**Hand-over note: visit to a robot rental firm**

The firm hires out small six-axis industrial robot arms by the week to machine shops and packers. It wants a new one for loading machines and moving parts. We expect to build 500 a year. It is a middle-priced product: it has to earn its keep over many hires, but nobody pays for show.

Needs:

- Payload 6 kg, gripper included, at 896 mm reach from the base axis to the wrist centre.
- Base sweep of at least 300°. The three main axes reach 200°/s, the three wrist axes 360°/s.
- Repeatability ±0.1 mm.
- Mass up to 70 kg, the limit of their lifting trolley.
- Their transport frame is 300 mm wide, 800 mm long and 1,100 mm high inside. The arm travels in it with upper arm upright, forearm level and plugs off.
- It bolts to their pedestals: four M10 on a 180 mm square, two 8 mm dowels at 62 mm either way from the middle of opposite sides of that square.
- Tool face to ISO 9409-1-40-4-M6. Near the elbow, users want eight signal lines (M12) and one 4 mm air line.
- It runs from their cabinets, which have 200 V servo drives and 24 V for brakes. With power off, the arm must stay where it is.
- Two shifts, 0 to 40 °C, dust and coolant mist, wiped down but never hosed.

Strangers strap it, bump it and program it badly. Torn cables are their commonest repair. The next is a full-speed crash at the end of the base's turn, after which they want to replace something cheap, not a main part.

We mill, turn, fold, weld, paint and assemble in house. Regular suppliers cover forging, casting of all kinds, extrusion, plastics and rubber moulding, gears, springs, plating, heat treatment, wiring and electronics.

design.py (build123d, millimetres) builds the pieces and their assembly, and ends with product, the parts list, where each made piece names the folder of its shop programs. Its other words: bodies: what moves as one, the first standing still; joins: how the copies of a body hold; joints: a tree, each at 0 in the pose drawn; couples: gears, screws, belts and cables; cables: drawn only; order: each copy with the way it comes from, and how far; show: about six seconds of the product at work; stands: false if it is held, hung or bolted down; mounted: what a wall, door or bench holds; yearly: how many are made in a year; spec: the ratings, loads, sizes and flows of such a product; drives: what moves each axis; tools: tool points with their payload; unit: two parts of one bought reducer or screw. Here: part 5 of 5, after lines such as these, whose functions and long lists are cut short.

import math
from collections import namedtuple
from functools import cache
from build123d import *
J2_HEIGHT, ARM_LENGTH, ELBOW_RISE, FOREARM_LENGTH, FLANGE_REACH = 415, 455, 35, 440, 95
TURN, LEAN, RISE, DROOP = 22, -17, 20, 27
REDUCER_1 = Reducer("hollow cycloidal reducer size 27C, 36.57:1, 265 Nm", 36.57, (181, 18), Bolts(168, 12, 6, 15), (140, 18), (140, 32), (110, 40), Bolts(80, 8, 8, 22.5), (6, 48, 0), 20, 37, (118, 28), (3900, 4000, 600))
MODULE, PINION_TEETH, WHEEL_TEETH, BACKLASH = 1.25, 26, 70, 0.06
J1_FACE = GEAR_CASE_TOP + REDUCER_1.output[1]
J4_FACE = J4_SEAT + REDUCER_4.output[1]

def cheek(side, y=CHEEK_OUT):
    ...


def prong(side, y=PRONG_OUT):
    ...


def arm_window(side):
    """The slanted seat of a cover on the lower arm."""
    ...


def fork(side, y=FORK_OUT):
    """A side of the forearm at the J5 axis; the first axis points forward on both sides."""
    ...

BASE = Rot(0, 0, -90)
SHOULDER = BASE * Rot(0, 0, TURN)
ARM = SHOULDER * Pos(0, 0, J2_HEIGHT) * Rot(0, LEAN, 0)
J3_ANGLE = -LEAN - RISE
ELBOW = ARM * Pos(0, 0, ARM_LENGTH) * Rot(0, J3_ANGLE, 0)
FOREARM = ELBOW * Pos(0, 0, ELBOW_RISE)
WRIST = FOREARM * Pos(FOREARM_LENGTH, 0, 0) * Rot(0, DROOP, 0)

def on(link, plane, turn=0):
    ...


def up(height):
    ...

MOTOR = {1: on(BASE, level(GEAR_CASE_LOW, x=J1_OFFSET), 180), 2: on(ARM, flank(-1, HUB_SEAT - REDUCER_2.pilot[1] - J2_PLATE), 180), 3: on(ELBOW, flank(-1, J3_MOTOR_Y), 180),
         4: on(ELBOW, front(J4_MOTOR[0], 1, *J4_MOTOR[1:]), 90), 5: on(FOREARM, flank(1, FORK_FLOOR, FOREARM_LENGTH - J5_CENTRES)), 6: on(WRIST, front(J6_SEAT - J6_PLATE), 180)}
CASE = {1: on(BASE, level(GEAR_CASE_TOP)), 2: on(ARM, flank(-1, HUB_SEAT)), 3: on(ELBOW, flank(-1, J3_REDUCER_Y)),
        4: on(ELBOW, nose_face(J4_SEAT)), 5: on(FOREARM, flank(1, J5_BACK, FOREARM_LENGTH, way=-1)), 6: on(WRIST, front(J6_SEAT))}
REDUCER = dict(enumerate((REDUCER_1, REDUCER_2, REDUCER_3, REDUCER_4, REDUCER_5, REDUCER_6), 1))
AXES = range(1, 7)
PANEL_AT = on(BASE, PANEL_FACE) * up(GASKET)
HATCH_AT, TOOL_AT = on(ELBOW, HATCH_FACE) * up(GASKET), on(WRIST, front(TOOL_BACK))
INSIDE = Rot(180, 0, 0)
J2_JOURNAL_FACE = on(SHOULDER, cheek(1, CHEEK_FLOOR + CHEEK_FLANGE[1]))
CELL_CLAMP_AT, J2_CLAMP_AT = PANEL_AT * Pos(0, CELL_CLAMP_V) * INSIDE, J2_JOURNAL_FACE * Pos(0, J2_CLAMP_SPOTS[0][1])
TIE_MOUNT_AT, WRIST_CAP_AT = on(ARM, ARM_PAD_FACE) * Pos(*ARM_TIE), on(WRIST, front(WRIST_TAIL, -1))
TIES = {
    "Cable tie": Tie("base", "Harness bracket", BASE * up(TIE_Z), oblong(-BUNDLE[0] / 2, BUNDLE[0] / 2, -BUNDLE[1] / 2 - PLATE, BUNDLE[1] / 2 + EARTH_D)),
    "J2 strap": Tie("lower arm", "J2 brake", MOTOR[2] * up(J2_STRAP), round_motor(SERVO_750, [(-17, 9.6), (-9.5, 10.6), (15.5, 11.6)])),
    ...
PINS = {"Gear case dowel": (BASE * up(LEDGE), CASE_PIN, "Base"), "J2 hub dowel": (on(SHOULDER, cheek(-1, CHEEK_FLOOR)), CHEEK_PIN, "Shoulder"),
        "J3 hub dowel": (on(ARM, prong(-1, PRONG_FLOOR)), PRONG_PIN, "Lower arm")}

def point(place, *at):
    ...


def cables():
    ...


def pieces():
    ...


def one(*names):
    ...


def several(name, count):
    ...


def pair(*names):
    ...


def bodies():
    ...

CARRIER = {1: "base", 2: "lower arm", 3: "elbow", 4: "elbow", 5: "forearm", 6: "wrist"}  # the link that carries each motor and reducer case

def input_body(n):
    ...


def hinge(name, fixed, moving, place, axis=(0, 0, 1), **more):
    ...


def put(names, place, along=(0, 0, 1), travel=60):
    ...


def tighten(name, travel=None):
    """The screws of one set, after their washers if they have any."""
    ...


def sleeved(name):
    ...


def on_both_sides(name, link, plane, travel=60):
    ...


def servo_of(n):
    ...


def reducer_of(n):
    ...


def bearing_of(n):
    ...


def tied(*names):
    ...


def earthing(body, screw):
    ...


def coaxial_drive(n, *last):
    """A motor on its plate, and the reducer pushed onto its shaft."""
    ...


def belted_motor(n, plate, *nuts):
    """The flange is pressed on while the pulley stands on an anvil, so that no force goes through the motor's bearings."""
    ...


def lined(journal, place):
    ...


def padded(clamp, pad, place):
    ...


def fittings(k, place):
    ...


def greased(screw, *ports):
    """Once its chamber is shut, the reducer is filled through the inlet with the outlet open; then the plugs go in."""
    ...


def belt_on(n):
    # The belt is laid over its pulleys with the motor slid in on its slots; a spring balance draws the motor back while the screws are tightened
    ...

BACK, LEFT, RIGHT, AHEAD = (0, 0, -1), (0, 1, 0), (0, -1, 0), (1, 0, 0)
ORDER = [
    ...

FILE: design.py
    lined("J2 journal", J2_JOURNAL_FACE), put(["@J2 journal"], ARM, LEFT, 80), put(["Clamp pad-2"], ARM, LEFT),
    padded("J2 cable clamp", "Clamp pad", J2_CLAMP_AT), put(["@J2 cable clamp"], ARM, LEFT), *tighten("J2 journal screw"), *earthing("shoulder", "Shoulder earth screw"),
    *belted_motor(4, "J4 motor bracket"),
    {"group": "J3 reducer", "steps": [{"put": one("J3 motor plate")}, put(one("J3 motor seal"), CASE[3], BACK), put(one("J3 O-ring"), CASE[3]), put(reducer_of(3), CASE[3])]},
    {"group": "J4 pulley", "steps": [{"put": one("J4 pulley")}, put(bearing_of(4), CASE[4], BACK)]},
    {"group": "J4 reducer", "steps": [{"put": reducer_of(4)}, put(["@J4 pulley"], CASE[4], BACK), *tighten("J4 input set screw"), put(one("J4 dowel"), CASE[4])]},
    {"group": "elbow", "steps": [
        {"put": one("Elbow housing")}, put(["@J4 reducer"], ELBOW, AHEAD, 70), *tighten("J4 reducer screw"),
        put(["@J3 reducer"], ELBOW, RIGHT, 80), *tighten("J3 reducer screw", 70), put(bearing_of(3), ELBOW, LEFT)]},
    put(["@elbow"], ARM, travel=150), put(servo_of(3), ARM, LEFT, 170), *tighten("J3 motor screw", 140), *tighten("J3 shaft screw", 100),
    put(one("J3 dowel", "J3 output seal"), ARM, RIGHT, 80), put(one("J3 drive hub"), ARM, RIGHT), *tighten("J3 output screw", 70), *tighten("J3 hub screw", 60),
    *greased("J3 grease plug", 4), *greased("J3 outlet plug", 5), put(["Access plug-3"], ELBOW, BACK),
    lined("J3 journal", on(ARM, prong(1))), put(["@J3 journal"], ARM, LEFT, 80), *tighten("J3 journal screw", 60),
    put(["Foam pad-3"], ELBOW, travel=80), *tied("Cable tie", "J2 strap", "Arm tie", "J3 strap"), *earthing("lower arm", "Arm earth screw"),
    put(["@J4 motor"], ELBOW, travel=70), belt_on(4), *tighten("J4 bracket screw"), *earthing("elbow", "Elbow earth screw"),
    put(one("J4 output seal"), FOREARM, AHEAD), put(one("J4 cable sleeve"), FOREARM, AHEAD, 90), put(one("Forearm"), FOREARM, AHEAD), *tighten("Forearm screw", 370), put(one("Port plug"), FOREARM, AHEAD, 140),
    put(one("Forearm bracket"), FOREARM, RIGHT, 80), *tighten("Forearm bracket screw"), *tied("Forearm tie"), *earthing("forearm", "Forearm earth screw"),
    {"group": "wrist", "steps": [{"put": one("Wrist body")}, put(bearing_of(5), WRIST, RIGHT), put(one("Wrist gasket"), WRIST_CAP_AT), put(one("Wrist cap"), WRIST_CAP_AT), *tighten("Wrist cap screw")]},
    put(["@wrist"], FOREARM, AHEAD, 130),
    {"group": "J5 reducer", "steps": [{"put": reducer_of(5)}, put(one("J5 pulley"), CASE[5], BACK), *tighten("J5 input set screw"), put(one("J5 dowel"), CASE[5])]},
    put(["@J5 reducer"], FOREARM, LEFT), *tighten("J5 reducer screw"), *tighten("J5 output screw", 110),
    lined("J5 journal", on(FOREARM, fork(-1))), put(["@J5 journal"], FOREARM, RIGHT), *tighten("J5 journal screw"),
    *belted_motor(5, "J5 motor plate", put(pair("Motor nut"), MOTOR[5])), put(["@J5 motor"], FOREARM, LEFT, 110), belt_on(5), *tighten("J5 plate screw"),
    coaxial_drive(6, *tied("J6 lead tie")), put(["@J6 drive"], WRIST, AHEAD, 110), *tighten("J6 reducer screw"),
    put(one("J6 output seal"), WRIST, AHEAD), put(one("Tool flange"), WRIST, AHEAD), *tighten("Flange screw"),
    {"group": "floor", "steps": [{"put": one("Base plate")}, put(several("Board standoff", 4), BASE, BACK), put(one("Junction board"), BASE), *tighten("Board screw")]},
    put(one("Base gasket"), BASE, BACK), put(["@floor"], BASE, BACK), *tighten("Base plate screw"),
    padded("Cell clamp", "Foam pad", CELL_CLAMP_AT),
    {"group": "panel", "steps": [
        {"put": one("Connector panel")}, put(one("Power connector", "Signal connector"), PANEL_AT), *tighten("Bulkhead screw"), *fittings(1, PANEL_AT),
        *tighten("Panel earth screw"), put(one("Earth terminal"), PANEL_AT, BACK), put(one("Earth nut"), PANEL_AT, BACK),
        put(["Encoder cell-1"], PANEL_AT, BACK), put(["Encoder cell-2"], PANEL_AT, BACK), put(["@Cell clamp"], PANEL_AT, BACK), *tighten("Cell clamp screw")]},
    put(one("Panel gasket"), PANEL_AT), put(["@panel"], PANEL_AT), *tighten("Panel screw"),
    *on_both_sides("Shoulder gasket", SHOULDER, cheek), *on_both_sides("Shoulder cover", SHOULDER, cheek), *sleeved("Shoulder limiter"), *tighten("Shoulder cover screw"),
    *on_both_sides("Arm gasket", ARM, arm_window), *on_both_sides("Arm cover", ARM, arm_window), *tighten("Arm cover screw"),
    *on_both_sides("Cap gasket", ARM, prong), *on_both_sides("Elbow cap", ARM, prong), *tighten("Elbow cap screw", 60),
    {"group": "elbow cover", "steps": [{"put": one("Elbow cover")}, *fittings(2, ELBOW)]},
    put(one("Elbow gasket"), ELBOW), put(["@elbow cover"], ELBOW), *tighten("Elbow cover screw"),
    *on_both_sides("Forearm gasket", FOREARM, fork), *on_both_sides("Forearm cover", FOREARM, fork), *sleeved("Forearm limiter"), *tighten("Forearm cover screw")]

RATINGS = {1: (170, 400, 230), 2: (200, 450, 230), 3: (85, 160, 230), 4: (13, 38, 430), 5: (13, 38, 430), 6: (7, 23, 640)}  # rated and peak N m, degrees a second
PAYLOAD = 6


def tool_down(lean, drop):
    """Moves of J2 and J3, with the move of J5 that makes the flange look down."""
    return {"J2": lean, "J3": drop, "J5": 90 + RISE - DROOP - lean - drop}


product = {
    "name": "Six-axis industrial robot arm, 6 kg",
    "yearly": 500,
    "pieces": pieces(),
    "bodies": bodies(),
    "joins": [
        *[[f"J{n} dowel-1", f"J{n} reducer output-1", "press"] for n in AXES],
        *[[f"{name}-1", f"{casting}-1", "press"] for name, (_, _, casting) in PINS.items()],
        *[[f"J{n} bearing outer-1", f"{housing}-1", "press"] for n, housing in enumerate(("J1 gear case", "Lower arm", "Elbow housing", "J4 pulley", "Wrist body"), 1)],
        *[[f"J{n} journal liner-1", f"J{n} journal-1", join] for n in (2, 3, 5) for join in ("press", "snap")], ["J1 tube liner-1", "J1 cable tube-1", "press"],
        *[[f"Pulley flange-{k}", f"Motor pulley-{k}", "press"] for k in (1, 2)],
        *[[copy, "Base plate-1", "press"] for copy in several("Board standoff", 4)],
        *[[copy, "Shoulder-1", "press"] for copy in several("Floor plug", REDUCER_1.taps.count)],
        *[[copy, "Base-1", "press"] for copy in one("Access plug", "J1 joint seal")], ["Stop buffer-1", "Stop post-1", "press"],
        ["Access plug-2", "Shoulder-1", "press"], ["Access plug-3", "Elbow housing-1", "press"], ["Port plug-1", "Forearm-1", "press"], ["J1 lip seal-1", "J1 gear case-1", "press"],
        *[[f"Foam pad-{k}", f"{name}-1", "glue"] for k, name in enumerate(("Cell clamp", "J2 brake", "J3 stator"), 1)],
        ["Clamp pad-1", "J2 cable clamp-1", "glue"], ["Clamp pad-2", "J2 journal-1", "glue"],
        *[[f"{name}-1", f"{t.holds}-1", "tie"] for name, t in TIES.items()]],
    "joints": [
        hinge("J1", "base", "shoulder", SHOULDER * up(J1_FACE), range=[-170 - TURN, 170 - TURN]),
        hinge("J2", "shoulder", "lower arm", ARM, LEFT, range=[-115 - LEAN, 115 - LEAN]),
        hinge("J3", "lower arm", "elbow", ELBOW, LEFT, range=[-155 - J3_ANGLE, 65 - J3_ANGLE]),
        hinge("J4", "elbow", "forearm", FOREARM * Pos(J4_FACE, 0, 0), AHEAD, range=[-180, 180]),
        hinge("J5", "forearm", "wrist", WRIST, LEFT, range=[-120 - DROOP, 120 - DROOP]),
        hinge("J6", "wrist", "flange", TOOL_AT, range=[-360, 360]),
        *[hinge(f"J{n} rotor", CARRIER[n], f"J{n} rotor", MOTOR[n]) for n in AXES],
        *[hinge(f"J{n} input", CARRIER[n], f"J{n} input", CASE[n] * (INSIDE if n == 5 else Pos())) for n in (1, 4, 5)]],
    "couples": [
        *[{"follows": input_body(n), "drive": f"J{n}", "ratio": REDUCER[n].ratio * (1 if "cycloidal" in REDUCER[n].name else -1),
           "between": one(f"J{n} reducer input", f"J{n} reducer output"), "unit": True} for n in AXES],
        {"follows": "J1 rotor", "drive": "J1 input", "ratio": -WHEEL_TEETH / PINION_TEETH, "between": one("J1 pinion", "J1 wheel")},
        *[{"follows": f"J{n} rotor", "drive": f"J{n} input", "between": [f"Motor pulley-{n - 3}", f"J{n} pulley-1"], "belt": f"J{n} belt-1"} for n in (4, 5)]],
    "drives": [{"joint": f"J{n}", "by": one(f"J{n} stator", f"J{n} rotor"), "rated": rated, "peak": peak, "speed": speed, "brake": True} for n, (rated, peak, speed) in RATINGS.items()],
    "tools": [{"on": "Tool flange-1", "at": point(WRIST, FLANGE_REACH, 0, 0), "payload_kg": PAYLOAD}],
    "cables": cables(),
    "order": ORDER,
    "show": [
        {"move": {"J1": 40, **tool_down(62, 12)}, "seconds": 1.3},
        {"move": {"J1": 40, **tool_down(78, 14), "J6": 90}, "seconds": 0.6},
        {"move": {"J1": -25, "J2": 10, "J3": -25, "J4": 150, "J5": -70, "J6": -120}, "seconds": 1.4},
        {"move": {"J1": -135, **tool_down(78, 14), "J4": 0, "J6": -280}, "seconds": 1.4},
        {"move": {f"J{n}": 0 for n in AXES}, "seconds": 1.3}],
    "stands": False,  # it is bolted down, inside a fence with a switched gate
    "mounted": one("Base"),
    "spec": {"grams": 60000,
             "volts": 200, "mates": [["Tool flange-1", "PCD 40"]]}}
